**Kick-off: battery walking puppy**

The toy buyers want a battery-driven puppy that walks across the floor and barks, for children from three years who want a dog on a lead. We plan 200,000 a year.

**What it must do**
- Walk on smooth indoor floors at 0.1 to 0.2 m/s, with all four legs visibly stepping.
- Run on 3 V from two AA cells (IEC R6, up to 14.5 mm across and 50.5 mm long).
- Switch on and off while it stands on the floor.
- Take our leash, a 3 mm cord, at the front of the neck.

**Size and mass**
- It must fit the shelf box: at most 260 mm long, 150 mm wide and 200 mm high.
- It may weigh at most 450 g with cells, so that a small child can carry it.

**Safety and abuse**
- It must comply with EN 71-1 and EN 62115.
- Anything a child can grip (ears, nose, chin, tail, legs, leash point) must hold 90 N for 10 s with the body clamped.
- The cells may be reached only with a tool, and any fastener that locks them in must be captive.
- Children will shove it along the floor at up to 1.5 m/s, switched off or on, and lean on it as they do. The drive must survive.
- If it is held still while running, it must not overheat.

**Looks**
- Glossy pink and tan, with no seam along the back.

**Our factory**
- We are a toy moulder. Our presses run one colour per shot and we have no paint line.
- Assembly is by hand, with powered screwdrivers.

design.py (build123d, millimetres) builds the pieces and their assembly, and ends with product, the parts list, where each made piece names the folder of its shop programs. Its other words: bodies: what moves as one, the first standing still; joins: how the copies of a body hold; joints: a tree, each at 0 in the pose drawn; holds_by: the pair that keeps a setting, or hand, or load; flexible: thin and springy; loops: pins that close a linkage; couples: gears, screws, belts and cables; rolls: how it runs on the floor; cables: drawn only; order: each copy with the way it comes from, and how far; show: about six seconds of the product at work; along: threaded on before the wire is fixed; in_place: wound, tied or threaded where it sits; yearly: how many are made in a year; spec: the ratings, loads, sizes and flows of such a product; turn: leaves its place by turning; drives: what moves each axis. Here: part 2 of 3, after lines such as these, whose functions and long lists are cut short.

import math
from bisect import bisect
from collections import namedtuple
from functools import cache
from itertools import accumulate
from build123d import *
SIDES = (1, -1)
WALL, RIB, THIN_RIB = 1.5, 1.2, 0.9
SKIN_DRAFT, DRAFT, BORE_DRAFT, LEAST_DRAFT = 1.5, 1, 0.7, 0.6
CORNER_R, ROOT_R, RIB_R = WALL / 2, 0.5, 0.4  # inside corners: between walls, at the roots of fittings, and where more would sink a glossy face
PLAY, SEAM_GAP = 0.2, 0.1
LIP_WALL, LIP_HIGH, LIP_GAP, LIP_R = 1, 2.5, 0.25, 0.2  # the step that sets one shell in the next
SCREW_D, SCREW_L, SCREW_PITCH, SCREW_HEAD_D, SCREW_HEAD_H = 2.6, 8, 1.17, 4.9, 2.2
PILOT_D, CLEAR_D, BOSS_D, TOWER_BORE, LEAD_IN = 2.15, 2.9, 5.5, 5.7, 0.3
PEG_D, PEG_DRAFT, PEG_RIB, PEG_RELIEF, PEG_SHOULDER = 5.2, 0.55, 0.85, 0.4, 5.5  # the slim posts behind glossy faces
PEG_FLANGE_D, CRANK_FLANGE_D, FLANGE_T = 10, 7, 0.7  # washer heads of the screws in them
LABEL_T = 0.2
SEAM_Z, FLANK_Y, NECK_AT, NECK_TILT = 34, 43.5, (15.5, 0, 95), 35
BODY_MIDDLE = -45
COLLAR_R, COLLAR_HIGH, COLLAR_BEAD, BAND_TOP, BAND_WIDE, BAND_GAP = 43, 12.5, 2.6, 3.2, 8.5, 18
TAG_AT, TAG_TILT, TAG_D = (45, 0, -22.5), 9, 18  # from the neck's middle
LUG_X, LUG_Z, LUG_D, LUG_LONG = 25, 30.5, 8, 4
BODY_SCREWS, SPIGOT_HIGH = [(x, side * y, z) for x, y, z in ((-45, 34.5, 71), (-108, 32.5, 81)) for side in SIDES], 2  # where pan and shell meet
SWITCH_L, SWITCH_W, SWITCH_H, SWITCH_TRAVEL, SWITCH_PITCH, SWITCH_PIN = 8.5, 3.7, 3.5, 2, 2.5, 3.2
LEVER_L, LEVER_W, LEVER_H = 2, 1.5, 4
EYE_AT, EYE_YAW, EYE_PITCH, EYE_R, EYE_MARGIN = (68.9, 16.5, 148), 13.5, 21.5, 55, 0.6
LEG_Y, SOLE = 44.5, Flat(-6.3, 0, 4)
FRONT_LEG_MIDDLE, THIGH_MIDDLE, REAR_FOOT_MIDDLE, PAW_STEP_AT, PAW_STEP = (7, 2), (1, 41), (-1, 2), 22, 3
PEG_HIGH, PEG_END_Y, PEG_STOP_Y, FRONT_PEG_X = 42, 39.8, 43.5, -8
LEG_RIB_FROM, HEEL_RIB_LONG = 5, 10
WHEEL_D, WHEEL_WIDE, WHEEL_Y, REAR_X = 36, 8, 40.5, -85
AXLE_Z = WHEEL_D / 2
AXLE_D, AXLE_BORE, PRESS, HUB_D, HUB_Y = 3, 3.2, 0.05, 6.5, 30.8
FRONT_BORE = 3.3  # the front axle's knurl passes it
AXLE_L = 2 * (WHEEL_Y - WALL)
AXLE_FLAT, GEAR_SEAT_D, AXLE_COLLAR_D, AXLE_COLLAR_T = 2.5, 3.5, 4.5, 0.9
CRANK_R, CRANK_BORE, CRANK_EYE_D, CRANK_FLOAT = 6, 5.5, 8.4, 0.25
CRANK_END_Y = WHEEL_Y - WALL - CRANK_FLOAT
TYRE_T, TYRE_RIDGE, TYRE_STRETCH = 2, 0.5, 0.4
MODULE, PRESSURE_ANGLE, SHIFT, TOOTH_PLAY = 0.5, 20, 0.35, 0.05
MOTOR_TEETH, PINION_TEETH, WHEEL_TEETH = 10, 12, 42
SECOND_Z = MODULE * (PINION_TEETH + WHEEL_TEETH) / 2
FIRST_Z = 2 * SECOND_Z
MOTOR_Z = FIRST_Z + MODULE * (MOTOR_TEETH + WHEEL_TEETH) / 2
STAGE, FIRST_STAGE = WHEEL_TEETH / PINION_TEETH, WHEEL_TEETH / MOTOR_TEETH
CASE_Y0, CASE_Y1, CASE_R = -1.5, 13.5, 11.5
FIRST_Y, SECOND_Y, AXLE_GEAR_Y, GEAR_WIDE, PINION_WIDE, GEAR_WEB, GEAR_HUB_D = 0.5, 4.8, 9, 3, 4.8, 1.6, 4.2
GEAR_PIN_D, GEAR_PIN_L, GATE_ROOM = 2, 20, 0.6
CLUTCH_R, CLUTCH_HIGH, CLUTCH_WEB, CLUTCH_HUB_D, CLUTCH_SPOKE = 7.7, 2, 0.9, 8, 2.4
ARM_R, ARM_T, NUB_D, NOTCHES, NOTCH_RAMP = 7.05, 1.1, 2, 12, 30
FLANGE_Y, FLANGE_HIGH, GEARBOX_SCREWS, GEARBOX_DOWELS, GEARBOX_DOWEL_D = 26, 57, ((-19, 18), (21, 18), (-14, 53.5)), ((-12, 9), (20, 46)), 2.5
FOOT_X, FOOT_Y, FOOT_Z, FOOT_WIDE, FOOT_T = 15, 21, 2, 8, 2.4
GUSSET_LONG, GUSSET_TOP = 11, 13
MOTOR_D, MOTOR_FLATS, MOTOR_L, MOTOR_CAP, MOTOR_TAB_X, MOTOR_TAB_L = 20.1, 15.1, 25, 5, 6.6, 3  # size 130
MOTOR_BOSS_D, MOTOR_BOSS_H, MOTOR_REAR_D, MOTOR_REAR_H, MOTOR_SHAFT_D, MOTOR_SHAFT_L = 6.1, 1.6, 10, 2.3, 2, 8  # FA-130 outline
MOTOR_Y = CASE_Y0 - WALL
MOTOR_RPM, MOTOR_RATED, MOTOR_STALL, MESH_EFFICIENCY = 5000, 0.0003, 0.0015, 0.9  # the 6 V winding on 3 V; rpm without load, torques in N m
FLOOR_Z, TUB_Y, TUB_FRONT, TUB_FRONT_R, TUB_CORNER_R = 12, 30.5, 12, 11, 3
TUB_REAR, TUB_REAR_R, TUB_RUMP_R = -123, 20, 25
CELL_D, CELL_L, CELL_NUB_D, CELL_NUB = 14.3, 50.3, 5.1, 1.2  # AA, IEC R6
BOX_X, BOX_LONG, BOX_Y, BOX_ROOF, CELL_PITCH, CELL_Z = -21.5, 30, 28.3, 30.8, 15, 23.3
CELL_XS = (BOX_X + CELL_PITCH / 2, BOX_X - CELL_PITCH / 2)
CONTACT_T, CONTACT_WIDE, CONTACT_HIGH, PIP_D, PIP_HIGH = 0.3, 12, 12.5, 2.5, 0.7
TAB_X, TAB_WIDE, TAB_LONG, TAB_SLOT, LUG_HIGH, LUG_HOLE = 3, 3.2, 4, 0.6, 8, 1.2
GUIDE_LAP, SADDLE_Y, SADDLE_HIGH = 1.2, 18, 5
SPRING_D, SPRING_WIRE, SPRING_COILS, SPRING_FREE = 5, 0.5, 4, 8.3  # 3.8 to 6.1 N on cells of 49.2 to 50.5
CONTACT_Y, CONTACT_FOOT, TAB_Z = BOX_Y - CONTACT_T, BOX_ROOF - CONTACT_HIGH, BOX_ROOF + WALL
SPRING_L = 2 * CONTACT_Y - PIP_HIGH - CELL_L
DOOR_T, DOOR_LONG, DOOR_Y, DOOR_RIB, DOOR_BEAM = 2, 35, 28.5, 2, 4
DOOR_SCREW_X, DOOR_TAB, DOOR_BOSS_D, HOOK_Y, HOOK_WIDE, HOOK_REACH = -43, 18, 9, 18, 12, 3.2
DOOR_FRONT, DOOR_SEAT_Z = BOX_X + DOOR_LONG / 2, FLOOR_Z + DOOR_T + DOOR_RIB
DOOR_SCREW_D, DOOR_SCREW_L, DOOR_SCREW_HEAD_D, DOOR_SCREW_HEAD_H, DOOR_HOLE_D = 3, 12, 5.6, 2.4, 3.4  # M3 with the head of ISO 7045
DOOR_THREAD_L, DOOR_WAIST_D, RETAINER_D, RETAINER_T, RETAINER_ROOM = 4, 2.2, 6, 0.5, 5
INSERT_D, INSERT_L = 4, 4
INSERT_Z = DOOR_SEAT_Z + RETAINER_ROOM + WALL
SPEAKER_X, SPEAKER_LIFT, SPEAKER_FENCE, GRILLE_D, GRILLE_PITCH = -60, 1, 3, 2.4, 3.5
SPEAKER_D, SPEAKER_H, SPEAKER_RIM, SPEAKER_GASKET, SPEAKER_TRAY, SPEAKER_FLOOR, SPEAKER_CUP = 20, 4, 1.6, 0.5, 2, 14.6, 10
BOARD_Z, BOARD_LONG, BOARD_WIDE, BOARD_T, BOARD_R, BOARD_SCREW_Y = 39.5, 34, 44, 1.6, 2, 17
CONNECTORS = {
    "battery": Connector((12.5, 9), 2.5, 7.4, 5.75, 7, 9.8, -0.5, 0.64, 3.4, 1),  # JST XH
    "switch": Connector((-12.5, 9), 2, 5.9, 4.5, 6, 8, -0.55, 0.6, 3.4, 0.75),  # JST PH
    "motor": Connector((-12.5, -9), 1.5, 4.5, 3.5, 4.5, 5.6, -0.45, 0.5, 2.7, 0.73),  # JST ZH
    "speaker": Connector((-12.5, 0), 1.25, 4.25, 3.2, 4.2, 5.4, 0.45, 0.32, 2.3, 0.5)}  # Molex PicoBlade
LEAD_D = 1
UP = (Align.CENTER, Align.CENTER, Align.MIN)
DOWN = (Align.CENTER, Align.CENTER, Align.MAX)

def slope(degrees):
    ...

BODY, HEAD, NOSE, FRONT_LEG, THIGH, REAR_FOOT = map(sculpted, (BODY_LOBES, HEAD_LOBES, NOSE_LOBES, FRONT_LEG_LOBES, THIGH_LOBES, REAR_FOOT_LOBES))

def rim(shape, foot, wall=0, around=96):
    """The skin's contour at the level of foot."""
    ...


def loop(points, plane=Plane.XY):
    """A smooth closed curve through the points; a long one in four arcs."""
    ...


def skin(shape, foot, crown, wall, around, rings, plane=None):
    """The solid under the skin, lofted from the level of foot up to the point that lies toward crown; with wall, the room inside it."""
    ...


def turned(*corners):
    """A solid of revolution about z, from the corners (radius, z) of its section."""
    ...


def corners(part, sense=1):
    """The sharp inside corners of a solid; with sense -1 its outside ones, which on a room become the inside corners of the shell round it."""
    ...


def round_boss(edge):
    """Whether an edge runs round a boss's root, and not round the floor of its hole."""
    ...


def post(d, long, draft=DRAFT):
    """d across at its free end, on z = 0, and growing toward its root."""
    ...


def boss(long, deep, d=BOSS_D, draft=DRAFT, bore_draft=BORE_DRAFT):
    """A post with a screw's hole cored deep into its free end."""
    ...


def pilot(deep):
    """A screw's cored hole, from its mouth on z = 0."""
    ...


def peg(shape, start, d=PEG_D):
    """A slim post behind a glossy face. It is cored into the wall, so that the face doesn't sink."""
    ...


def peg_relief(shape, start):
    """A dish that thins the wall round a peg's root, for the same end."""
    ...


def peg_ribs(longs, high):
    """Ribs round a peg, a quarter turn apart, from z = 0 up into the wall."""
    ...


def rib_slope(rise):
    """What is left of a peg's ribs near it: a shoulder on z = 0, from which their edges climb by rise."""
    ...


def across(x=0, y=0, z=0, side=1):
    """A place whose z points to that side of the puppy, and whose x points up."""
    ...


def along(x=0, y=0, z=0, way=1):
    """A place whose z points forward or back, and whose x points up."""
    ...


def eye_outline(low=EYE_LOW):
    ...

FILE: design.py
# ================================================================ legs
def leg(skins, peg_x, paw_step):
    """A right leg, open toward the body, from the skins of its foot and its top. Its lower peg is screwed into the wheel's crank eye, and its upper one slides in the flank."""
    low, stop, apart = -2 * PAW_STEP, PEG_STOP_Y - LEG_Y, math.hypot(peg_x, PEG_HIGH)
    solids = lambda wall: [skin(shape, (*middle, low - wall), (*middle, 20), wall, around, rings) for shape, middle, around, rings in skins]
    pegs = ((skins[0][0], (0, 0, CRANK_END_Y - LEG_Y)), (skins[-1][0], (peg_x, PEG_HIGH, PEG_END_Y - LEG_Y)))
    upright = (0, 0, -math.degrees(math.atan2(peg_x, PEG_HIGH)))
    with BuildPart() as rib_room:
        Box(200, 200, 30, align=UP)
        add([Pos(0, 0, -LEG_RIB_FROM) * rib_slope(LEG_RIB_FROM), Pos(peg_x, PEG_HIGH, stop - LEG_RIB_FROM) * rib_slope(LEG_RIB_FROM - stop)])
    with BuildPart() as posts:  # ribs brace the pegs and end in shoulders, against the crank eye and the flank
        add(Location((0, 0, stop), upright) * peg_ribs((HEEL_RIB_LONG, apart / 2 + 1, HEEL_RIB_LONG, HEEL_RIB_LONG), 24))
        add(Location((peg_x, PEG_HIGH, stop), upright) * peg_ribs((apart, apart, apart, apart / 2 + 1), 24))
        add(Pos(0, 0, LEG_RIB_FROM) * rib_room.part, mode=Mode.INTERSECT)
        add([peg(*place) for place in pegs])
    with BuildPart() as hollow:
        with Locations((0, 0, -paw_step)):
            Box(200, 200, 20, align=DOWN)
        with Locations((PAW_STEP_AT, 0, 0)):
            Box(100, 200, 20 - paw_step, align=(Align.MAX, Align.CENTER, Align.MAX))
        add(solids(WALL))
        add([peg_relief(*place) for place in pegs])
        add(posts.part, mode=Mode.SUBTRACT)
    with BuildPart() as shell:
        add(solids(0))
        add(hollow.part, mode=Mode.SUBTRACT)
    return shell.part


@cache
def make_right_front_leg():
    return leg([(FRONT_LEG, FRONT_LEG_MIDDLE, 144, 36)], FRONT_PEG_X, PAW_STEP)


@cache
def make_right_rear_leg():
    return leg([(REAR_FOOT, REAR_FOOT_MIDDLE, 108, 30), (THIGH, THIGH_MIDDLE, 48, 24)], 0, 0)


def make_left_front_leg():
    with BuildPart() as shell:
        mirror(make_right_front_leg(), about=Plane.YZ)
    return shell.part


def make_left_rear_leg():
    with BuildPart() as shell:
        mirror(make_right_rear_leg(), about=Plane.YZ)
    return shell.part


# ================================================================ labels
def make_left_eye():
    with BuildPart() as label:
        with Locations((0, 0, -EYE_R)):
            Cylinder(EYE_R + LABEL_T, 40, rotation=(90, 0, 0))
            Cylinder(EYE_R, 40, rotation=(90, 0, 0), mode=Mode.SUBTRACT)
        with BuildSketch():
            make_face(loop(eye_outline()).edges())
        extrude(amount=5, both=True, mode=Mode.INTERSECT)
    return label.part


def make_right_eye():
    with BuildPart() as label:
        mirror(make_left_eye(), about=Plane.YZ)
    return label.part


def make_collar_band():
    with BuildPart() as band:
        with BuildSketch(Plane.XZ.rotated((0, 0, BAND_GAP / 2))):
            with Locations((COLLAR_R, 0)):
                Rectangle(LABEL_T, BAND_WIDE, align=(Align.MIN, Align.MAX))
        revolve(axis=Axis.Z, revolution_arc=360 - BAND_GAP)
    return band.part


def make_tag():
    with BuildPart() as label:
        Cylinder(TAG_D / 2, LABEL_T, align=UP)
    return label.part


# ================================================================ wheels and axles
def wheel(*tread):
    """A dish, open toward the body, with a crank eye for the leg's peg; tread: its outside from face to rim.
    Its hub is pressed on the axle's knurl up to the bore's floor, and the bore's flat sets the crank."""
    bore, hub, inside = (AXLE_D - PRESS) / 2, HUB_Y - WHEEL_Y, tread[-1][0] - WALL
    eye = LEG_Y - CRANK_FLOAT - WHEEL_Y
    with BuildPart() as seat:
        add(turned((0, hub), (bore + LEAD_IN, hub), (bore, hub + LEAD_IN), (bore, -WALL), (0, -WALL)))
        with BuildSketch(Plane.XZ):
            flat = AXLE_FLAT - AXLE_D / 2 - PRESS / 2
            Polygon((flat + LEAD_IN, hub), (AXLE_D, hub), (AXLE_D, 0), (flat, 0), (flat, hub + LEAD_IN), align=None)
        extrude(amount=AXLE_D, both=True, mode=Mode.SUBTRACT)
    with BuildPart() as dish:
        with BuildSketch(Plane.XZ) as section:
            with BuildLine():
                Polyline((0, 0), *tread, (inside, -WHEEL_WIDE), (inside - 0.15, -WALL), (HUB_D / 2 + 0.15, -WALL), (HUB_D / 2, hub), (0, hub), close=True)
            make_face()
            fillet([v for v in section.vertices() if abs(v.Y + WALL) < 0.01 and v.X > HUB_D / 2], WALL)
        revolve(axis=Axis.Z)
        add(seat.part, mode=Mode.SUBTRACT)
        with Locations((CRANK_R, 0, 0)):
            r, mouth, head = CRANK_EYE_D / 2, CRANK_BORE / 2 + (eye + WALL) * slope(LEAST_DRAFT), CRANK_FLANGE_D / 2 + LEAD_IN
            add(turned((0, 0), (r + 0.5, 0), (r + 0.1, 0.5), (r, eye), (0, eye)))
            add(turned((0, hub), (head + 0.1, hub), (head, -WALL), (CRANK_BORE / 2, -WALL), (mouth, eye - LEAD_IN), (mouth + LEAD_IN, eye), (0, eye)),
                mode=Mode.SUBTRACT)  # the peg's bearing, and room for its screw's head
    return dish.part


def make_front_wheel():
    r = WHEEL_D / 2
    return wheel((r - 0.7, 0), (r - WHEEL_WIDE * slope(LEAST_DRAFT), -0.6), (r, -WHEEL_WIDE))


TYRE_SEAT = ((WHEEL_D / 2 - TYRE_T, 0), (WHEEL_D / 2 - TYRE_T + TYRE_RIDGE, -WHEEL_WIDE / 2), (WHEEL_D / 2 - TYRE_T, -WHEEL_WIDE))


def make_rear_wheel():
    return wheel(*TYRE_SEAT)


def make_tyre():
    """Its bore is moulded small, and is stretched over the wheel."""
    shoulder = WHEEL_D / 2 - 0.5
    with BuildPart() as tyre:
        with BuildSketch(Plane.XZ):
            with BuildLine():
                Polyline((shoulder, 0), *((r - TYRE_STRETCH, z) for r, z in TYRE_SEAT), (shoulder, -WHEEL_WIDE))
                ThreePointArc((shoulder, 0), (WHEEL_D / 2, -WHEEL_WIDE / 2), (shoulder, -WHEEL_WIDE))
            make_face()
        revolve(axis=Axis.Z)
    return tyre.part


def make_front_axle():
    """Knurled to 3.15 under both wheel hubs, 0.2 over their bores. Its flats face opposite ways, and so do the cranks. The knurls are drawn plain"""
    with BuildPart() as axle:
        Cylinder(AXLE_D / 2, AXLE_L)
        chamfer(axle.edges().filter_by(GeomType.CIRCLE), LEAD_IN)
        with Locations(*[Rot(0, 90 - 90 * side, 0) * Pos(AXLE_FLAT - AXLE_D / 2, 0, TUB_Y) for side in SIDES]):
            Box(AXLE_D, AXLE_D, WHEEL_Y - TUB_Y, align=(Align.MIN, Align.CENTER, Align.MIN), mode=Mode.SUBTRACT)
    return axle.part


GEAR_SEAT = ((AXLE_D / 2, AXLE_GEAR_Y - AXLE_COLLAR_T), (AXLE_COLLAR_D / 2, AXLE_GEAR_Y - AXLE_COLLAR_T), (AXLE_COLLAR_D / 2, AXLE_GEAR_Y), (GEAR_SEAT_D / 2, AXLE_GEAR_Y),
             (GEAR_SEAT_D / 2, CASE_Y1 - GATE_ROOM - 0.5), (AXLE_D / 2, CASE_Y1 - GATE_ROOM))


def make_rear_axle():
    """Its gear passes freely over the wheel's knurl, and is pressed against a collar on a larger seat. That is knurled to 3.65; drawn plain"""
    with BuildPart() as axle:
        add(make_front_axle())
        add(turned((0, GEAR_SEAT[0][1]), *GEAR_SEAT, (0, GEAR_SEAT[-1][1])))
    return axle.part


# ================================================================ gears
def teeth(count, shift):
    """An involute outline; a wheel has a tooth on x, a pinion a gap."""
    angle, pitch = math.radians(PRESSURE_ANGLE), MODULE * count / 2
    base, root, tip = pitch * math.cos(angle), pitch - MODULE * (1.25 - shift), pitch + MODULE * (1 + shift)
    involute = lambda a: math.tan(a) - a
    thick = MODULE * (math.pi / 2 + 2 * shift * math.tan(angle)) - TOOTH_PLAY
    half = lambda r: thick / 2 / pitch + involute(angle) - involute(math.acos(min(base / r, 1)))
    start = max(base, root)
    spot = lambda r, side: Vector(r, 0).rotate(Axis.Z, side * math.degrees(half(r)))
    with BuildSketch() as tooth:
        with BuildLine():
            for side in SIDES:
                ThreePointArc(spot(start, side), spot((start + tip) / 2, side), spot(tip, side))
            Line(spot(tip, -1), spot(tip, 1))
            Polyline(spot(start, -1), spot(root - 0.2, -1), spot(root - 0.2, 1), spot(start, 1))
        make_face()
    with BuildSketch() as outline:
        Circle(root)
        with PolarLocations(0, count, 180 / count * (shift > 0)):
            add(tooth.sketch)
    return outline.sketch


def gear_bore(gear, d):
    box = gear.bounding_box()
    low, high = box.min.Z, box.max.Z
    return turned((0, low), (d / 2 + LEAD_IN, low), (d / 2, low + LEAD_IN), (d / 2, high), (0, high))


@cache
def gear_wheel():
    with BuildPart() as gear:
        extrude(teeth(WHEEL_TEETH, -SHIFT), GEAR_WIDE)
        add(turned((4, 0), (4.2, GEAR_WIDE - GEAR_WEB), (8, GEAR_WIDE - GEAR_WEB), (8.2, 0)), mode=Mode.SUBTRACT)
    return gear.part


def gear_hub(root, long):
    """It spaces a gear from the case's wall; long is negative for one that hangs down."""
    return Pos(0, 0, root + long) * Rot(180 * (long > 0), 0, 0) * post(GEAR_HUB_D, abs(long))


def make_first_gear():
    top = GEAR_WIDE + PINION_WIDE
    with BuildPart() as gear:
        add(gear_wheel())
        extrude(Pos(0, 0, GEAR_WIDE) * teeth(PINION_TEETH, SHIFT), PINION_WIDE)
        add([gear_hub(0, CASE_Y0 + PLAY - FIRST_Y), gear_hub(top, CASE_Y1 - GATE_ROOM - FIRST_Y - top)])
        add(gear_bore(gear.part, GEAR_PIN_D + PLAY), mode=Mode.SUBTRACT)
    return gear.part


def make_second_gear():
    """A toothed cup, whose notches take the clutch pinion's nubs."""
    apex, half, bore = ARM_R + NUB_D / 2 / math.cos(math.radians(NOTCH_RAMP)), 1.5, (GEAR_PIN_D + PLAY) / 2
    with BuildPart() as gear:
        extrude(teeth(WHEEL_TEETH, -SHIFT), GEAR_WIDE)
        with BuildSketch():
            Circle(CLUTCH_R)
            with PolarLocations(0, NOTCHES, 180 / NOTCHES):
                Polygon((apex, 0), *((apex - half * slope(NOTCH_RAMP), side * half) for side in SIDES), align=None)
        extrude(amount=GEAR_WIDE - CLUTCH_WEB, mode=Mode.SUBTRACT)
        with Locations((0, 0, CLUTCH_HIGH)):  # the pinion bears here, so that its arms are free
            Cylinder(GEAR_HUB_D / 2, CLUTCH_WEB, align=UP)
        add(gear_hub(GEAR_WIDE, SECOND_Y - CASE_Y0 - GATE_ROOM))
        add(Pos(0, 0, CLUTCH_HIGH) * turned((0, 0), (bore + LEAD_IN, 0), (bore, LEAD_IN), (bore, GEAR_PIN_L), (0, GEAR_PIN_L)), mode=Mode.SUBTRACT)
    return gear.part


CLUTCH_Y = SECOND_Y + GEAR_WIDE - CLUTCH_HIGH


def make_clutch_pinion():
    """Two spokes carry four curved arms, so that it slips alike both ways. At rest the arms are not bent."""
    top, apart = CLUTCH_HIGH + PINION_WIDE, 180 / NOTCHES
    with BuildPart() as gear:
        with BuildSketch():
            Circle(ARM_R)
            Circle(ARM_R - ARM_T, mode=Mode.SUBTRACT)
            Rectangle(2 * ARM_R * math.sin(math.radians(apart)), 3 * ARM_R, mode=Mode.SUBTRACT)
            Circle(CLUTCH_HUB_D / 2)
            Rectangle(2 * ARM_R - ARM_T, CLUTCH_SPOKE)
            for side in SIDES:
                with PolarLocations(ARM_R, 2, 90 + side * apart):
                    Circle(NUB_D / 2)
        extrude(amount=CLUTCH_HIGH)
        extrude(Pos(0, 0, CLUTCH_HIGH) * teeth(PINION_TEETH, SHIFT), PINION_WIDE)
        add(gear_hub(top, CASE_Y1 - GATE_ROOM - CLUTCH_Y - top))
        add(gear_bore(gear.part, GEAR_PIN_D + PLAY), mode=Mode.SUBTRACT)
    return gear.part


def make_axle_gear():
    hub = CASE_Y1 - GATE_ROOM - AXLE_GEAR_Y
    with BuildPart() as gear:
        add(gear_wheel())
        Cylinder(HUB_D / 2, hub, align=UP)
        add(gear_bore(gear.part, GEAR_SEAT_D - PRESS), mode=Mode.SUBTRACT)
    return gear.part


def make_motor_pinion():
    """A flat anvil presses it on until it meets the shaft's end."""
    with BuildPart() as gear:
        extrude(teeth(MOTOR_TEETH, SHIFT), PINION_WIDE)
        add(gear_bore(gear.part, MOTOR_SHAFT_D - PRESS), mode=Mode.SUBTRACT)
    return gear.part


# ================================================================ gearbox
def tray(y0, y1, z0, z1, outline, r):
    """A drafted pocket from the gearbox's parting, whose floor follows outline and whose corners are rounded with r."""
    with BuildPart() as pocket:
        with BuildSketch(Plane.YZ):
            with Locations((y0, z0)):
                Rectangle(y1 - y0, z1 - z0, align=Align.MIN)
        extrude(amount=CASE_R + 2 * WALL, taper=LEAST_DRAFT)
        extrude(Plane.XZ * outline, 2 * TUB_Y, both=True, mode=Mode.INTERSECT)
        fillet(corners(pocket.part, -1).filter_by_position(Axis.X, SEAM_GAP, 2 * CASE_R), r)
    return pocket.part


def gear_case(wall):
    with BuildSketch() as outline:
        with Locations((0, MOTOR_Z / 2)):
            SlotCenterToCenter(MOTOR_Z, 2 * (CASE_R + wall), rotation=90)
    return tray(CASE_Y0 - wall, CASE_Y1 + wall, -2 * CASE_R, MOTOR_Z + 2 * CASE_R, outline.sketch, CORNER_R + wall)


def motor_case(wall):
    high = (MOTOR_FLATS + PLAY) / 2 + wall
    with BuildSketch() as outline:
        with Locations((0, MOTOR_Z)):
            Circle((MOTOR_D + PLAY) / 2 + wall)
    return tray(MOTOR_Y - MOTOR_L - PLAY - wall, MOTOR_Y + SEAM_GAP + 4 * wall, MOTOR_Z - high, MOTOR_Z + high, outline.sketch, CORNER_R + wall)


CASE_MIDDLE = (CASE_Y0 + CASE_Y1) / 2
FOOT_LIFT = FOOT_X * slope(LEAST_DRAFT)


def gussets():
    """They brace the feet against a child who leans on the puppy."""
    with BuildPart() as ribs:
        with BuildSketch(Plane.YZ):
            with Locations(*[(side * FOOT_Y, FOOT_Z + 1) for side in SIDES]):
                Rectangle(WALL, GUSSET_TOP - FOOT_Z - 1, align=(Align.CENTER, Align.MIN))
        extrude(amount=GUSSET_LONG, taper=LEAST_DRAFT)
        split(bisect_by=Plane((WALL + 0.5, 0, GUSSET_TOP), z_dir=(1, 0, 1.1)), keep=Keep.BOTTOM)
    return ribs.part


@cache
def gearbox_half():
    """The half ahead of the parting, which runs through all four axes."""
    pins = [across(0, CASE_MIDDLE, z) for z in (FIRST_Z, SECOND_Z)]
    with BuildPart() as half:
        with Locations(across()):
            Cylinder(AXLE_BORE / 2 + WALL, 2 * TUB_Y)
        with Locations(*pins):
            Cylinder(GEAR_PIN_D / 2 + WALL, GEAR_PIN_L + 2 * WALL)
        split(bisect_by=Plane.YZ, keep=Keep.TOP)
        with BuildSketch(Plane.YZ) as flange:
            Rectangle(2 * FLANGE_Y, FLANGE_HIGH, align=(Align.CENTER, Align.MIN))
            fillet(flange.vertices().group_by(Axis.Y)[-1], 5)
        extrude(amount=WALL)
        add([gear_case(WALL), motor_case(WALL)])
        fillet(corners(half.part), CORNER_R)
        with BuildSketch(Plane.YZ):
            with Locations(*[(side * FOOT_Y, FOOT_Z + FOOT_T / 2) for side in SIDES]):
                Rectangle(FOOT_WIDE, FOOT_T)
        extrude(amount=FOOT_X + 3, taper=LEAST_DRAFT)
        add(gussets())
        fillet(corners(half.part), ROOT_R)
        add([gear_case(0), motor_case(0)], mode=Mode.SUBTRACT)
        with BuildSketch(Plane.XY.offset(FOOT_Z - 1)):
            with Locations(*[(FOOT_X + 3, side * FOOT_Y) for side in SIDES]):
                SlotCenterToCenter(6, CLEAR_D)
        extrude(amount=FOOT_T + 2, mode=Mode.SUBTRACT)
        with Locations(across()):
            Cylinder(AXLE_BORE / 2, 2 * TUB_Y, mode=Mode.SUBTRACT)
        with Locations(*pins):
            Cylinder(GEAR_PIN_D / 2 + 0.02, GEAR_PIN_L + 2 * PLAY, mode=Mode.SUBTRACT)
        with Locations(across(0, MOTOR_Y, MOTOR_Z)):
            Cylinder((MOTOR_BOSS_D + SEAM_GAP) / 2, 3 * WALL, mode=Mode.SUBTRACT)
        with BuildSketch(Plane.YZ):  # window for the motor's tabs and rear bearing
            with Locations((MOTOR_Y - MOTOR_L - WALL, MOTOR_Z)):
                Rectangle(4 * WALL, MOTOR_REAR_D + 2 * PLAY)
        extrude(amount=MOTOR_TAB_X + 1.4, taper=DRAFT, mode=Mode.SUBTRACT)
    return half.part


def make_gearbox_front():
    with BuildPart() as half:
        add(gearbox_half())
        with Locations(*[along(SCREW_L - 1, y, z, -1) for y, z in GEARBOX_SCREWS]):
            add(post(BOSS_D, SCREW_L - 1.5))
        fillet(half.edges(Select.NEW), ROOT_R)
        with Locations(*[along(0, y, z) for y, z in GEARBOX_SCREWS]):
            add(pilot(SCREW_L), mode=Mode.SUBTRACT)
        with Locations(*[along(0, y, z, -1) for y, z in GEARBOX_DOWELS]):
            add(turned((0, 0), (GEARBOX_DOWEL_D / 2, 0), (GEARBOX_DOWEL_D / 2, 2), (GEARBOX_DOWEL_D / 2 - 0.5, 2.5), (0, 2.5)))
    return half.part


def make_gearbox_rear():
    with BuildPart() as half:
        mirror(gearbox_half(), about=Plane.YZ)
        with Locations(*[along(0, y, z) for y, z in GEARBOX_SCREWS]):
            Cylinder(CLEAR_D / 2, 3 * WALL, mode=Mode.SUBTRACT)
        with Locations(*[along(0, y, z) for y, z in GEARBOX_DOWELS]):
            Cylinder((GEARBOX_DOWEL_D + SEAM_GAP) / 2, 3 * WALL, mode=Mode.SUBTRACT)
    return half.part


# ================================================================ belly pan and battery box
FEET = [(REAR_X + way * FOOT_X, side * FOOT_Y) for way in SIDES for side in SIDES]
FOOT_SEAT_Z = AXLE_Z + FOOT_Z + FOOT_LIFT
BOARD_SCREWS = [(BOX_X, side * BOARD_SCREW_Y) for side in SIDES]


def tub_side(wall):
    with BuildPart() as profile:
        with BuildSketch(Plane.XZ) as side:
            with Locations((TUB_REAR - 0.5 + wall, FLOOR_Z + wall)):
                Rectangle(TUB_FRONT - TUB_REAR + 1 - 2 * wall, 2 * SEAM_Z, align=Align.MIN)
            fillet(side.vertices().group_by(Axis.Y)[0].sort_by(Axis.X)[-1], TUB_FRONT_R - wall)
            fillet(side.vertices().group_by(Axis.Y)[0].sort_by(Axis.X)[0], TUB_REAR_R - wall)
        extrude(amount=2 * TUB_Y, both=True)
    return profile.part


def tub(wall):
    with BuildPart() as belly:
        with BuildSketch() as plan:
            with Locations((TUB_REAR + wall, 0)):
                Rectangle(TUB_FRONT - TUB_REAR - 2 * wall, 2 * (TUB_Y - wall), align=(Align.MIN, Align.CENTER))
            fillet(plan.vertices().group_by(Axis.X)[-1], TUB_CORNER_R - wall)
            fillet(plan.vertices().group_by(Axis.X)[0], TUB_RUMP_R - wall)
        extrude(amount=SEAM_Z)
        draft(belly.faces().filter_by(Plane.XY, reverse=True), Plane.XY.offset(SEAM_Z), -DRAFT)
        add(tub_side(wall), mode=Mode.INTERSECT)
    return belly.part


def battery_box(wall):
    with BuildPart() as box:
        with BuildSketch(Plane.XY.offset(BOX_ROOF + wall)):
            with Locations((BOX_X, 0)):
                Rectangle(BOX_LONG + 2 * wall, 2 * BOX_Y + wall * 1.6)
        extrude(amount=FLOOR_Z - BOX_ROOF - wall - 1, taper=-LEAST_DRAFT)
        fillet(box.edges().filter_by(Axis.Y).group_by(Axis.Z)[-1], CORNER_R + wall)
    return box.part


def pan_flange():
    """It closes the body shell round the tub; behind the front wheels its lip stands inside the shell."""
    inside = lambda wall: Face(loop(rim(BODY, (BODY_MIDDLE, 0, SEAM_Z), wall, 72)))
    with BuildPart() as flange:
        extrude(inside(WALL + LIP_GAP) - inside(WALL + LIP_GAP + LIP_WALL), LIP_HIGH, dir=(0, 0, 1))
        split(bisect_by=Plane.YZ, keep=Keep.BOTTOM)
        extrude(inside(0), WALL, dir=(0, 0, -1))
    return flange.part


def flange_notches():
    """For the wheels, and for the body's lug, against which the chest screw's boss ends."""
    with BuildPart() as notches:
        with BuildSketch(Plane.XY.offset(SEAM_Z - WALL - 0.1)):
            with Locations(*[(x, side * (HUB_Y + 10.5)) for x in (0, REAR_X) for side in SIDES]):
                RectangleRounded(WHEEL_D - 8, 20, 2)
        extrude(amount=WALL + LIP_HIGH + 1, taper=-DRAFT)
        with BuildSketch(Plane.XY.offset(LUG_Z - BOSS_D / 2)):
            with Locations((LUG_X, 0)):
                Rectangle(10, LUG_D + 2 * PLAY, align=(Align.MIN, Align.CENTER))
        extrude(amount=LUG_D)
    return notches.part


def axle_notch(grow):
    """The gearbox's axle tubes drop through the tub's walls here."""
    r, high = AXLE_BORE / 2 + WALL + PLAY + grow, SEAM_Z + 1 - AXLE_Z
    with BuildPart() as notch:
        with BuildSketch(Plane.XZ):
            with BuildLine():
                Polyline((-r, 0), (-r - high * slope(3), high), (r + high * slope(3), high), (r, 0))
                ThreePointArc((-r, 0), (0, -r), (r, 0))
            make_face()
        extrude(amount=HUB_Y + 2, both=True)
    return notch.part


def pan_ribs():
    """They tie the gearbox's bosses to the tub's sides."""
    with BuildPart() as ribs:
        with BuildSketch(Plane.XY.offset(FOOT_SEAT_Z - 1)):
            with Locations(*[Location((x, y + math.copysign(BOSS_D / 2 - 0.7, y)), math.copysign(90, y)) for x, y in FEET]):
                Rectangle(TUB_Y / 2, THIN_RIB, align=(Align.MIN, Align.CENTER))
        extrude(amount=FLOOR_Z - FOOT_SEAT_Z + 1, taper=-LEAST_DRAFT)
        add(tub(WALL / 2), mode=Mode.INTERSECT)
    return ribs.part


def screw_well(long):
    """It stands on the pan's flange, and its flared spigot takes the end of the shell's boss."""
    r, inner = TOWER_BORE / 2 + RIB, PEG_D / 2 + PLAY
    return turned((0, 0), (inner, 0), (inner + 0.02, 0.8 - SPIGOT_HIGH), (inner + 0.6, -SPIGOT_HIGH), (r - 0.03, -SPIGOT_HIGH), (r + long * slope(LEAST_DRAFT), long), (0, long))


def door_outline(grow):
    with BuildSketch() as outline:
        with Locations((BOX_X, 0)):
            RectangleRounded(DOOR_LONG + 2 * grow, 2 * (DOOR_Y + grow), 1 + grow)
        with Locations((DOOR_SCREW_X - DOOR_BOSS_D / 2 - grow, 0)):
            RectangleRounded(2 * DOOR_BOSS_D, DOOR_TAB + 2 * grow, 3 + grow, align=(Align.MIN, Align.CENTER))
    return outline.sketch


def rebate_step(wall):
    """The deeper part of the door's rebate, which takes the boss of its screw."""
    with BuildPart() as step:
        with BuildSketch(Plane.XY.offset(FLOOR_Z)):
            with Locations((DOOR_SCREW_X + DOOR_BOSS_D / 2, 0)):
                SlotCenterToCenter(DOOR_BOSS_D, DOOR_BOSS_D + 2 * (PLAY + wall))
        extrude(amount=DOOR_SEAT_Z - FLOOR_Z + wall)
    return step.part


def door_rebate(wall):
    """The door lies flush in it."""
    with BuildPart() as rebate:
        with BuildSketch(Plane.XY.offset(FLOOR_Z)):
            add(door_outline(PLAY + wall))
        extrude(amount=DOOR_T + wall)
        add(rebate_step(wall))
    return rebate.part


def rebate_ledge():
    """The back of the door's rebate, from one side of the tub to the other."""
    with BuildPart() as ledge:
        with BuildSketch(Plane.XY.offset(FLOOR_Z)) as plan:
            add(door_outline(PLAY + WALL))
            with Locations((BOX_X, 0)):
                Rectangle(DOOR_LONG + 2 * (PLAY + WALL), 2 * FLANK_Y)
            fillet(plan.vertices().filter_by_position(Axis.X, DOOR_SCREW_X, BOX_X).filter_by_position(Axis.Y, -DOOR_TAB, DOOR_TAB), WALL)
        extrude(amount=DOOR_T + WALL)
        fillet(ledge.edges().group_by(Axis.Z)[-1], CORNER_R)
    return ledge.part


def hook_windows():
    """The door's hooks reach through them, onto the pan's floor."""
    with BuildPart() as windows:
        with Locations(*[(DOOR_FRONT, side * HOOK_Y, FLOOR_Z + WALL) for side in SIDES]):
            Box(2 * HOOK_REACH, HOOK_WIDE + 2 * PLAY, DOOR_T + ROOT_R, align=UP)
    return windows.part


def contact_guides():
    """Lips at the box's ends, behind which the contacts slide in."""
    edge = (CELL_PITCH + CONTACT_WIDE) / 2
    with BuildPart() as guides:
        with BuildSketch(Plane.XY.offset(CONTACT_FOOT)):
            with Locations(*[(BOX_X + way * (edge - GUIDE_LAP + 1.5), side * (BOX_Y - 0.5)) for way in SIDES for side in SIDES]):
                Rectangle(3, 2 * (TAB_SLOT + THIN_RIB - 0.5))
            with Locations((BOX_X, BOX_Y - 0.5)):
                Rectangle(CELL_PITCH - CONTACT_WIDE + 2 * GUIDE_LAP, 2 * (TAB_SLOT + THIN_RIB - 0.5))
        extrude(amount=CONTACT_HIGH + 0.5, taper=-LEAST_DRAFT)
        with BuildSketch(Plane.XY.offset(BOX_ROOF)):
            with Locations(*[(x, BOX_Y - TAB_SLOT / 2) for x in CELL_XS]):
                Rectangle(CONTACT_WIDE + PLAY, TAB_SLOT)
            with Locations((BOX_X, TAB_SLOT / 2 - BOX_Y)):
                Rectangle(2 * edge + PLAY, TAB_SLOT)
        extrude(amount=-CONTACT_HIGH - 1, taper=-LEAST_DRAFT, mode=Mode.SUBTRACT)
    return guides.part


def cell_saddles():
    """Two ribs under the box's roof keep the cells in line with their contacts."""
    with BuildPart() as ribs:
        with BuildSketch(Plane.XY.offset(BOX_ROOF - SADDLE_HIGH)):
            with Locations(*[(BOX_X, side * SADDLE_Y) for side in SIDES]):
                Rectangle(BOX_LONG + 1, RIB)
        extrude(amount=SADDLE_HIGH + 0.5, taper=-DRAFT)
        with Locations(*[across(x, 0, CELL_Z) for x in CELL_XS]):
            Cylinder(CELL_D / 2 + PLAY, 2 * BOX_Y, mode=Mode.SUBTRACT)
    return ribs.part


WELLS = [Location(joint, (180, 0, 0)) for joint in BODY_SCREWS]


def speaker_seat():
    """The room inside the fence, with a ledge for the speaker's rim."""
    ledge, fence = SPEAKER_D / 2 - SPEAKER_RIM, SPEAKER_D / 2 + PLAY
    with BuildPart() as seat:
        add(turned((0, 0), (ledge, 0), (ledge, SPEAKER_LIFT), (fence, SPEAKER_LIFT), (fence, SPEAKER_FENCE), (0, SPEAKER_FENCE)))
        fillet(corners(seat.part, -1).filter_by_position(Axis.Z, 0, SPEAKER_LIFT), LIP_R)
    return seat.part


def pan_room():
    """The inside of the tub, round the battery box, the speaker's fence and the gearbox's bosses."""
    in_tub = lambda edge: (edge @ 0.5).Z < SEAM_Z - PLAY and (round_boss(edge) or not edge.is_closed)
    with BuildPart() as room:
        add(tub(WALL))
        fillet(corners(room.part, -1).filter_by(in_tub), CORNER_R)
        add([battery_box(WALL), rebate_ledge(), rebate_step(WALL), pan_ribs()], mode=Mode.SUBTRACT)
        with Locations(*[Location((x, y, FOOT_SEAT_Z), (180, 0, 0)) for x, y in FEET]):
            add(boss(FOOT_SEAT_Z - FLOOR_Z - 0.5, FOOT_SEAT_Z - FLOOR_Z - WALL), mode=Mode.SUBTRACT)
        with Locations((SPEAKER_X, 0, FLOOR_Z + WALL)):
            Cylinder(SPEAKER_D / 2 + PLAY + RIB, SPEAKER_FENCE, align=UP, mode=Mode.SUBTRACT)
        fillet(corners(room.part, -1).filter_by(in_tub), ROOT_R)
        with Locations((SPEAKER_X, 0, FLOOR_Z + WALL)):
            add(speaker_seat())
    return room.part

def make_belly_pan():
    with BuildPart() as pan:
        add([tub(0), pan_flange()])
        with BuildSketch(Plane.YZ.offset(TUB_FRONT - 1)):  # boss for the chest screw
            with Locations((0, LUG_Z)):
                Circle(BOSS_D / 2)
                Rectangle(BOSS_D, SEAM_Z - WALL / 2 - LUG_Z, align=(Align.CENTER, Align.MIN))
        extrude(amount=LUG_X - TUB_FRONT + 2)
        fillet(corners(pan.part).filter_by_position(Axis.Z, FLOOR_Z, SEAM_Z - WALL), CORNER_R)
        add([flange_notches(), pan_room()], mode=Mode.SUBTRACT)
        with Locations(*[Location((x, y, BOARD_Z), (180, 0, 0)) for x, y in BOARD_SCREWS]):
            add(boss(BOARD_Z - BOX_ROOF - 0.5, BOARD_Z - BOX_ROOF - WALL))
        fillet(pan.edges(Select.NEW).filter_by(round_boss), ROOT_R)
        add([well * screw_well(well.position.Z - SEAM_Z + 0.5) for well in WELLS])
        fillet(pan.edges(Select.NEW), ROOT_R)
        fillet(corners(pan.part).filter_by_position(Axis.Z, SEAM_Z - SEAM_GAP, SEAM_Z + SEAM_GAP), LIP_R)
        with Locations((DOOR_SCREW_X, 0, 0)):  # tower for the door screw's insert
            r = RETAINER_D / 2 + 0.5 + WALL
            add(turned((0, DOOR_SEAT_Z), (r + 0.1, DOOR_SEAT_Z), (r, INSERT_Z - WALL), (INSERT_D + 0.1, INSERT_Z), (INSERT_D, INSERT_Z + INSERT_L), (0, INSERT_Z + INSERT_L)))
        with Locations(*[across(0, side * TUB_Y, AXLE_Z, side) for side in SIDES]):  # thrust faces for the front wheels' hubs
            Cylinder(HUB_D / 2, 1, align=DOWN)

        add([battery_box(0), door_rebate(0), hook_windows()], mode=Mode.SUBTRACT)
        add([contact_guides(), cell_saddles()])
        add([well * Pos(0, 0, WALL) * post(TOWER_BORE, well.position.Z - SEAM_Z + 0.1, LEAST_DRAFT) for well in WELLS], mode=Mode.SUBTRACT)
        with Locations(*WELLS):
            Cylinder(CLEAR_D / 2, 3 * WALL, mode=Mode.SUBTRACT)
        add(along(LUG_X, 0, LUG_Z, -1) * pilot(LUG_X - TUB_FRONT + 2 * WALL), mode=Mode.SUBTRACT)
        with Locations((DOOR_SCREW_X, 0, DOOR_SEAT_Z)):  # the door screw's thread draws back into this room; over it the screw pulls the insert onto a floor
            add(post(RETAINER_D + 1.2, RETAINER_ROOM, -DRAFT), mode=Mode.SUBTRACT)
            Cylinder(DOOR_HOLE_D / 2, RETAINER_ROOM + WALL, align=UP, mode=Mode.SUBTRACT)
        with Locations((DOOR_SCREW_X, 0, INSERT_Z)):
            Cylinder(INSERT_D / 2, INSERT_L, align=UP, mode=Mode.SUBTRACT)
        with Locations(across(0, 0, AXLE_Z)):
            Cylinder(FRONT_BORE / 2, 2 * TUB_Y, mode=Mode.SUBTRACT)
        add(Pos(REAR_X, 0, AXLE_Z) * axle_notch(0), mode=Mode.SUBTRACT)
        with BuildSketch(Plane.XY.offset(FLOOR_Z)):  # window for the gear case, and the speaker's grille
            with Locations((REAR_X, CASE_MIDDLE)):
                Rectangle(2 * (CASE_R + WALL) - 1, CASE_Y1 - CASE_Y0 + 2 * (WALL + PLAY))
            with Locations((SPEAKER_X, 0)):
                Circle(GRILLE_D / 2)
                for ring in (1, 2):
                    with PolarLocations(ring * GRILLE_PITCH, 6 * ring):
                        Circle(GRILLE_D / 2)
        extrude(amount=WALL, mode=Mode.SUBTRACT)
        with Locations(*[(x + dx, side * (BOX_Y - TAB_SLOT / 2), BOX_ROOF) for x in CELL_XS for dx, side in ((TAB_X, 1), (-TAB_X, 1), (0, -1))]):
            Box(TAB_WIDE + 2 * PLAY, TAB_SLOT, WALL, align=UP, mode=Mode.SUBTRACT)
    return pan.part


def make_battery_door():
    """Its hooks go in over the pan's floor, it swings shut into the rebate, and one captive screw locks it. The cells lie on its ribs.."""
    inner, seat = BOX_LONG / 2 - PLAY, DOOR_SEAT_Z - FLOOR_Z
    with BuildPart() as door:
        extrude(door_outline(0), DOOR_T)
        with BuildSketch(Plane.XY.offset(seat)):  # ribs from the screw's boss and from the hooks
            with Locations((DOOR_SCREW_X, 0)):
                Circle(DOOR_BOSS_D / 2 - 0.1)
                with GridLocations(0, DOOR_BOSS_D - WALL - 0.6, 1, 2):
                    Rectangle(BOX_X + inner - DOOR_SCREW_X, WALL, align=(Align.MIN, Align.CENTER))
            with Locations(*[(BOX_X, side * HOOK_Y) for side in SIDES]):
                with GridLocations(0, HOOK_WIDE - 2 * WALL, 1, 2):
                    Rectangle(2 * inner, RIB)
        extrude(amount=-DOOR_RIB, taper=-DRAFT)
        with BuildSketch(Plane.XY.offset(DOOR_T + DOOR_BEAM)):  # beams across it, behind and between the cells
            with Locations((BOX_X, 0), (BOX_X - inner + 0.8, 0)):
                Rectangle(RIB, 2 * DOOR_Y - 5)
        extrude(amount=-DOOR_BEAM, taper=-DRAFT)
        with Locations(*[(DOOR_FRONT + HOOK_REACH, side * HOOK_Y, WALL + SEAM_GAP) for side in SIDES]):
            Box(2 * HOOK_REACH + 1, HOOK_WIDE, WALL, align=(Align.MAX, Align.CENTER, Align.MIN))
        chamfer(door.edges().filter_by(Axis.Y).group_by(Axis.X)[-1].group_by(Axis.Z)[0], 0.4)
        with Locations((DOOR_SCREW_X, 0, 0)):
            Cylinder(DOOR_SCREW_HEAD_D / 2 + LEAD_IN, seat - WALL, align=UP, mode=Mode.SUBTRACT)
            Cylinder(DOOR_HOLE_D / 2, seat, align=UP, mode=Mode.SUBTRACT)
    return door.part


def contact_flat(cells, lugs):
    """A plate that slides into the guides at the box's end. Its solder lug stands clear above the roof."""
    with BuildPart() as plate:
        with BuildSketch(Plane.XZ):
            with Locations((0, CONTACT_FOOT)):
                Rectangle(2 * max(cells) + CONTACT_WIDE, CONTACT_HIGH, align=(Align.CENTER, Align.MIN))
            for x in lugs:
                with Locations((x, BOX_ROOF)):
                    Rectangle(TAB_WIDE, WALL + LUG_HIGH, align=(Align.CENTER, Align.MIN))
                with Locations((x, TAB_Z + LUG_HIGH - TAB_WIDE / 2)):
                    Circle(LUG_HOLE / 2, mode=Mode.SUBTRACT)
        extrude(amount=-CONTACT_T)
        for y, mode in ((CONTACT_T, Mode.ADD), (0, Mode.SUBTRACT)):  # an embossed pip meets a cell's plus cap, or seats a spring's end coil
            with Locations(*[across(x, y, CELL_Z) for x in cells]):
                Cone(PIP_D / 2 + PIP_HIGH, PIP_D / 2, PIP_HIGH, align=UP, mode=mode)
    return plate.part


def contact_plate(cells, tabs, lugs):
    """Its shoulders lie under the box's roof, and its tabs pass the roof and are folded down on it.."""
    r = TAB_SLOT - CONTACT_T
    with BuildPart() as contact:
        add(contact_flat(cells, lugs))
        with BuildSketch(*[Plane.YZ.offset(x) for x in tabs]) as fold:
            Polygon((0, BOX_ROOF), (CONTACT_T, BOX_ROOF), (CONTACT_T, TAB_Z), (TAB_LONG, TAB_Z), (TAB_LONG, TAB_Z + CONTACT_T), (0, TAB_Z + CONTACT_T), align=None)
            fillet([v for v in fold.vertices() if v.X < 0.01 and v.Y > TAB_Z], r + CONTACT_T)
            fillet([v for v in fold.vertices() if abs(v.X - CONTACT_T) + abs(v.Y - TAB_Z) < 0.01], r)
        extrude(amount=TAB_WIDE / 2, both=True)
    return contact.part


CELL_CONTACT = ([0], [-TAB_X], [TAB_X])  # the places of its cells, folded tabs and solder lugs
BRIDGE_CONTACT = ([side * CELL_PITCH / 2 for side in SIDES], [side * CELL_PITCH / 2 for side in SIDES], [])


def make_cell_contact():
    return contact_plate(*CELL_CONTACT)


def make_bridge_contact():
    """It joins the two cells in series."""
    return contact_plate(*BRIDGE_CONTACT)


def make_cell_spring():
    """Its end coil sits round the pip at a cell's minus end, and is soldered there before the plate is fitted."""
    with BuildPart() as spring:
        Cylinder(SPRING_D / 2, SPRING_L, align=UP)
        Hole(SPRING_D / 2 - SPRING_WIRE)
    return spring.part


def make_sound_board():
    with BuildPart() as board:
        with BuildSketch():
            RectangleRounded(BOARD_LONG, BOARD_WIDE, BOARD_R)
            with GridLocations(0, 2 * BOARD_SCREW_Y, 1, 2):
                Circle(CLEAR_D / 2, mode=Mode.SUBTRACT)
            for series in CONNECTORS.values():
                with Locations(series.at):
                    with GridLocations(0, series.pitch, 1, 2):
                        Circle(series.hole / 2, mode=Mode.SUBTRACT)
        extrude(amount=BOARD_T)
    return board.part


# ================================================================ bought parts
def pan_screw(d, long, head_d, head_h, point, tip):
    with BuildPart() as screw:
        with BuildSketch(Plane.XZ) as section:
            with BuildLine():
                Polyline((0, -long), (tip / 2, -long), (d / 2, point - long), (d / 2, 0), (head_d / 2, 0), (head_d / 2, head_h), (0, head_h), close=True)
            make_face()
            fillet(section.vertices().group_by(Axis.Y)[-1].sort_by(Axis.X)[-1], 0.4 * head_h)
        revolve(axis=Axis.Z)
        with BuildSketch(Plane.XY.offset(head_h)):  # cross recess
            Rectangle(d, 0.6)
            Rectangle(0.6, d)
        extrude(amount=-1.2, mode=Mode.SUBTRACT)
    return screw.part


def make_screw():
    return pan_screw(SCREW_D, SCREW_L, SCREW_HEAD_D, SCREW_HEAD_H, 2.1, 0.5)


def washer_head_screw(flange_d):
    with BuildPart() as screw:
        add(make_screw())
        Cylinder(flange_d / 2, FLANGE_T, align=UP)
    return screw.part


def make_peg_screw():
    return washer_head_screw(PEG_FLANGE_D)


def make_crank_screw():
    return washer_head_screw(CRANK_FLANGE_D)


def make_door_screw():
    """Threaded at its tip only: its waist slides through the retainer, 6 mm for the 4 that it is screwed in."""
    with BuildPart() as screw:
        add(pan_screw(DOOR_SCREW_D, DOOR_SCREW_L, DOOR_SCREW_HEAD_D, DOOR_SCREW_HEAD_H, 0.35, 2.3))
        neck = DOOR_THREAD_L - DOOR_SCREW_L
        add(turned((DOOR_WAIST_D / 2, 0), (DOOR_SCREW_D, 0), (DOOR_SCREW_D, neck), (DOOR_WAIST_D / 2, neck)), mode=Mode.SUBTRACT)
    return screw.part


def make_door_insert():
    with BuildPart() as insert:
        Cylinder(INSERT_D / 2, INSERT_L, align=DOWN)
        Hole(DOOR_SCREW_D / 2)
    return insert.part


def make_screw_retainer():
    """It springs over the door screw's thread onto its waist, and keeps the screw in the door."""
    with BuildPart() as retainer:
        Cylinder(RETAINER_D / 2, RETAINER_T, align=UP)
        Hole((DOOR_WAIST_D - PRESS) / 2)
    return retainer.part


def make_gear_pin():
    with BuildPart() as pin:
        Cylinder(GEAR_PIN_D / 2, GEAR_PIN_L, align=UP)
        chamfer(pin.edges().filter_by(GeomType.CIRCLE), 0.2)
    return pin.part


def make_cell():
    with BuildPart() as cell:
        Cylinder(CELL_D / 2, CELL_L - CELL_NUB, align=UP)
        chamfer(cell.edges().filter_by(GeomType.CIRCLE), 0.4)
        Cylinder(CELL_NUB_D / 2, CELL_L, align=UP)
    return cell.part


def make_motor():
    with BuildPart() as motor:
        for inset, long in ((0, MOTOR_L - MOTOR_CAP), (0.5, MOTOR_L)):  # the can and its plastic end cap
            with BuildSketch():
                Circle(MOTOR_D / 2 - inset)
                Rectangle(MOTOR_D, MOTOR_FLATS - 2 * inset, mode=Mode.INTERSECT)
            extrude(amount=-long)
        fillet(motor.faces().sort_by(Axis.Z)[-1].edges(), 0.9)
        Cylinder(MOTOR_BOSS_D / 2, MOTOR_BOSS_H, align=UP)
        Cylinder(MOTOR_SHAFT_D / 2 + 0.02, 2 * MOTOR_BOSS_H + 2, mode=Mode.SUBTRACT)
        with Locations((0, 0, -MOTOR_L)):
            Cylinder(MOTOR_REAR_D / 2, MOTOR_REAR_H, align=DOWN)
            with GridLocations(2 * MOTOR_TAB_X, 0, 2, 1):
                Box(0.4, 2, MOTOR_TAB_L, align=DOWN)
    return motor.part


def make_motor_shaft():
    """Its end is knurled to 2.15 for the pinion; drawn plain"""
    with BuildPart() as shaft:
        with Locations((0, 0, MOTOR_SHAFT_L)):
            Cylinder(MOTOR_SHAFT_D / 2, MOTOR_SHAFT_L + MOTOR_BOSS_H + 0.9, align=DOWN)
        chamfer(shaft.edges().group_by(Axis.Z)[-1], 0.2)
    return shaft.part


def make_switch():
    with BuildPart() as switch:
        Box(SWITCH_L - 0.4, SWITCH_W - 0.4, SWITCH_H, align=UP)
        with Locations((0, 0, SWITCH_H)):
            Box(SWITCH_L, SWITCH_W, SWITCH_H - 0.8, align=DOWN)
            Box(LEVER_L + SWITCH_TRAVEL + 0.2, LEVER_W + 0.2, 1, align=DOWN, mode=Mode.SUBTRACT)
        with GridLocations(SWITCH_PITCH, 0, 3, 1):
            Box(0.6, 0.4, SWITCH_PIN, align=DOWN)
    return switch.part


def make_switch_lever():
    with BuildPart() as lever:
        with Locations((-SWITCH_TRAVEL / 2, 0, SWITCH_H + LEVER_H)):
            Box(LEVER_L, LEVER_W, LEVER_H + 0.95, align=DOWN)
    return lever.part


def make_speaker():
    r, inner, floor, top = SPEAKER_D / 2, SPEAKER_D / 2 - SPEAKER_RIM - 0.8, SPEAKER_FLOOR / 2, -SPEAKER_GASKET
    with BuildPart() as basket:
        add(turned((0, -SPEAKER_TRAY), (floor, -SPEAKER_TRAY), (inner, top), (r, top), (r, top - 0.5), (inner + 0.5, top - 0.5), (floor + 0.4, -SPEAKER_TRAY - 0.5),
                   (SPEAKER_CUP / 2, -SPEAKER_TRAY - 0.5), (SPEAKER_CUP / 2, -SPEAKER_H), (0, -SPEAKER_H)))
        fillet(basket.edges().group_by(Axis.Z)[0], 0.5)
        with PolarLocations((SPEAKER_CUP + SPEAKER_FLOOR) / 4, 6):
            Cylinder(0.8, 2 * SPEAKER_H, mode=Mode.SUBTRACT)
    return basket.part


def make_speaker_cone():
    edge = SPEAKER_D / 2 - SPEAKER_RIM
    line = [(edge - 0.02, -SPEAKER_GASKET), (edge - 2.2, -SPEAKER_GASKET), (3.6, 0.6 - SPEAKER_TRAY), (1.8, 1.3 - SPEAKER_TRAY), (0, 1.5 - SPEAKER_TRAY)]
    return turned(*line, *((r, z + 0.25) for r, z in line[::-1]))


def make_speaker_gasket():
    with BuildPart() as gasket:
        Cylinder(SPEAKER_D / 2, SPEAKER_GASKET, align=DOWN)
        Hole(SPEAKER_D / 2 - SPEAKER_RIM)
    return gasket.part


SPEAKER_PADS = (SPEAKER_FLOOR + SPEAKER_CUP) / 4


def make_speaker_terminals():
    with BuildPart() as terminals:
        with Locations((0, -SPEAKER_PADS, -SPEAKER_TRAY - 0.5)):
            Box(3.8, 1.7, 0.6, align=DOWN)
            with GridLocations(2, 0, 2, 1):
                Cylinder(0.7, 0.8, align=DOWN)
    return terminals.part


def plug_nose(series, play):
    with BuildPart() as nose:
        with BuildSketch(Plane.XY.offset(WALL)):
            with Locations((series.aside, 0)):
                Rectangle(series.wide - 1 + play, series.long - 1 + play)
                Rectangle(series.wide / 2, 1 + play, align=(Align.MIN, Align.CENTER))  # key
        extrude(amount=series.high - WALL)
    return nose.part


def make_socket(name):
    series = CONNECTORS[name]
    with BuildPart() as socket:
        with Locations((series.aside, 0)):
            Box(series.wide, series.long, series.high, align=UP)
        add(plug_nose(series, 0), mode=Mode.SUBTRACT)
        with GridLocations(0, series.pitch, 1, 2):
            Cylinder(series.pin / 2, series.tail, align=DOWN)
    return socket.part


def make_plug(name):
    series = CONNECTORS[name]
    with BuildPart() as plug:
        add(plug_nose(series, PRESS))
        with Locations((series.aside, 0, series.high)):
            Box(series.wide, series.long, series.mated - series.high, align=UP)
    return plug.part


# ================================================================ the product
def world(x, y, z):
    """A point or direction of the puppy, as it stands."""
    return [y, -x, z]


def copies(name, count):
    return [f"{name}-{k + 1}" for k in range(count)]


def put(what, way=None, travel=20):
    return {"put": what if isinstance(what, list) else [what], **({"from": way, "travel": travel} if way else {})}


def washer_head(flange_d, grams):
    return {"bought": f"washer-head tapping screw for plastics {SCREW_D} x {SCREW_L}, washer {flange_d}, cross recess", "material": "steel", "finish": "zinc steel", "grams": grams,
            "threads": [{"male": True, "d": SCREW_D, "pitch": -SCREW_PITCH, "from": [0, 0, 0], "to": [0, 0, -SCREW_L]}]}


def roll_in(what, z):
    """A gear that is rolled into its saddle on the teeth of the pinion above it."""
    return {"put": [what], "turn": {"at": world(REAR_X, 0, AXLE_Z + z + MODULE * WHEEL_TEETH / 2), "axis": LEFT, "angle": 8},
            "path": [world(-0.6, 0, -0.9), world(-25, 0, 0)]}


def lead(colour, *stations):
    return {"d": LEAD_D, "finish": f"{colour} plastic", "through": [["body", world(*at), world(*way)] for at, way in stations]}


def into_plug(name, side):
    """The last two stations of a lead, over its plug and in it."""
    series = CONNECTORS[name]
    x, y = series.at
    return [((BOX_X + x, y + side * series.pitch / 2, BOARD_Z + BOARD_T + series.mated + high), (0, 0, -1)) for high in (3, 0)]


AHEAD, BEHIND, LEFT, RIGHT, ABOVE, BELOW = (world(*way) for way in ((1, 0, 0), (-1, 0, 0), (0, 1, 0), (0, -1, 0), (0, 0, 1), (0, 0, -1)))
LEGS = [(f"{hand} {end} leg", f"{end} axle", x, peg_x, side) for end, x, peg_x in (("front", 0, FRONT_PEG_X), ("rear", REAR_X, REAR_X))
        for hand, side in (("left", 1), ("right", -1))]
crank_z = lambda side: AXLE_Z + side * CRANK_R  # the left cranks stand up, the right ones down
RATIO = FIRST_STAGE * STAGE * STAGE
EFFICIENCY = MESH_EFFICIENCY ** 3
PULL_TEST = 90  # N on ears, nose, chin, tail, eyelet and legs: for 10 s with the body clamped, not a lasting load on the floor
PINK, TAN = "#ff5fc0 plastic", "#e3a63a plastic"

MADE = {
    "Body shell": ("HIPS", PINK), "Belly pan": ("HIPS", PINK), "Battery door": ("HIPS", PINK), "Tail": ("HIPS", PINK), "Switch slider": ("HIPS", PINK),
    "Face shell": ("HIPS", TAN), "Head shell": ("HIPS", TAN), "Muzzle": ("HIPS", PINK), "Nose": ("HIPS", TAN), "Left ear": ("PP", PINK), "Right ear": ("PP", PINK),
    **{name.capitalize(): ("PP", TAN) for name, *_ in LEGS},
    "Front wheel": ("acetal (POM)", TAN), "Rear wheel": ("acetal (POM)", TAN), "Tyre": ("TPE", "#d9a040 rubber"),
    "Front axle": ("steel C45", "nickel"), "Rear axle": ("steel C45", "nickel"),
    "Gearbox front": ("ABS", "#e8e4d8 plastic"), "Gearbox rear": ("ABS", "#e8e4d8 plastic"),
    **{name: ("acetal (POM)", "white plastic") for name in ("Motor pinion", "First gear", "Second gear", "Clutch pinion", "Axle gear")},
    "Cell contact": ("steel DC01", "nickel"), "Bridge contact": ("steel DC01", "nickel"), "Cell spring": ("spring steel", "nickel"),
    "Sound board": ("FR4", "green plastic"),
    "Left eye": ("PVC", "white plastic"), "Right eye": ("PVC", "white plastic"), "Collar band": ("PVC", "#b01622 plastic"), "Tag": ("PVC", "#b01622 plastic")}
FLAGS = {**{name: {"flexible": True} for name in ("Left eye", "Right eye", "Collar band", "Tag")}, **{name: {"set": True} for name in ("Cell contact", "Bridge contact")}}
MOTOR = f"small brushed DC motor 130, 3 V, {MOTOR_RPM} rpm, 0.5 A stalled, knurled shaft end"
SWITCH = "slide switch SPDT, 8.5 x 3.7, 2 mm travel, lever 4"
SPEAKER = "small loudspeaker 20 x 4, 8 ohm, 0.5 W"
SOCKETS, PLUGS = ([f"{name.capitalize()} {half}-1" for name in CONNECTORS] for half in ("socket", "plug"))
SCREWS = ("Body", "Chest", "Board", "Foot", "Gearbox", "Neck", "Head", "Muzzle", "Nose", "Tail")

product = {
    "name": "Walking toy puppy",
    "yearly": 200000,
    "pieces": {
        **{name: {"folder": name.lower().replace(" ", "_"), "material": material, "finish": finish, **FLAGS.get(name, {})}
           for name, (material, finish) in MADE.items()},
        **{f"{name} screw": {"bought": f"TAPPING {SCREW_D}x{SCREW_L}"} for name in SCREWS},
        "Leg screw": washer_head(PEG_FLANGE_D, 0.9), "Ear screw": washer_head(PEG_FLANGE_D, 0.9), "Crank screw": washer_head(CRANK_FLANGE_D, 0.67),
        "Door screw": {"bought": f"captive pan head screw M{DOOR_SCREW_D} x {DOOR_SCREW_L}, thread {DOOR_THREAD_L}, waist {DOOR_WAIST_D}, cross recess",
                       "material": "steel", "finish": "zinc steel", "grams": 0.87,
                       "threads": [{"male": True, "d": DOOR_SCREW_D, "pitch": 0.5, "from": [0, 0, DOOR_THREAD_L - DOOR_SCREW_L], "to": [0, 0, -DOOR_SCREW_L]}]},
        "Door insert": {"bought": f"INSERT M{DOOR_SCREW_D}x{INSERT_L}"},
        "Screw retainer": {"bought": "push-on retaining washer for captive screw M3, 6 x 0.5, nylon", "material": "PA66", "finish": "white plastic", "grams": 0.01, "flexible": True},
        "Gear pin": {"bought": f"ISO2338 {GEAR_PIN_D}x{GEAR_PIN_L}"},
        "Cell": {"bought": "CELL AA"},
        "Motor": {"bought": MOTOR, "material": "steel", "finish": "zinc steel", "grams": 16.6},
        "Motor shaft": {"bought": MOTOR, "material": "steel", "finish": "steel", "grams": 0.27},
        "Switch": {"bought": SWITCH, "material": "zinc steel", "finish": "zinc steel", "grams": 0.24},
        "Switch lever": {"bought": SWITCH, "material": "pom", "finish": "black plastic", "grams": 0.04},
        "Speaker": {"bought": SPEAKER, "material": "zinc steel", "finish": "zinc steel", "grams": 2.4},
        "Speaker cone": {"bought": SPEAKER, "material": "paper or polyester film", "finish": "black", "grams": 0.08, "flexible": True},
        "Speaker gasket": {"bought": SPEAKER, "material": "grey board", "finish": "grey", "grams": 0.04},
        "Speaker terminals": {"bought": SPEAKER, "material": "epoxy board with solder pads", "finish": "green", "grams": 0.01},
        **{name: {"bought": bought, "material": "PA66", "finish": "white plastic", "grams": grams} for name, bought, grams in (
            ("Battery socket", "JST B2B-XH-A socket, 2 pins, 3 A", 0.25), ("Battery plug", "JST XHP-2 plug, 2 crimp contacts, 3 A", 0.2),
            ("Switch socket", "JST B2B-PH-K socket, 2 pins, 2 A", 0.15), ("Switch plug", "JST PHR-2 plug, 2 crimp contacts, 2 A", 0.1),
            ("Motor socket", "JST B2B-ZR socket, 2 pins, 1 A", 0.07), ("Motor plug", "JST ZHR-2 plug, 2 crimp contacts, 1 A", 0.05),
            ("Speaker socket", "Molex PicoBlade 53047-0210 socket, 2 pins, 1 A", 0.05), ("Speaker plug", "Molex PicoBlade 51021-0200 plug, 2 crimp contacts, 1 A", 0.04))}},
    "bodies": {
        "body": ["Belly pan-1"],
        "front axle": ["Front axle-1", *copies("Front wheel", 2)],
        "rear axle": ["Rear axle-1", "Axle gear-1", *copies("Rear wheel", 2), *copies("Tyre", 2)],
        "second gear": ["Second gear-1", "Clutch pinion-1"], "first gear": ["First gear-1"], "rotor": ["Motor shaft-1", "Motor pinion-1"],
        **{name: [f"{name.capitalize()}-1", f"Leg screw-{k}", f"Crank screw-{k}"] for k, (name, *_) in enumerate(LEGS, 1)},
        "switch": ["Switch lever-1", "Switch slider-1"]},
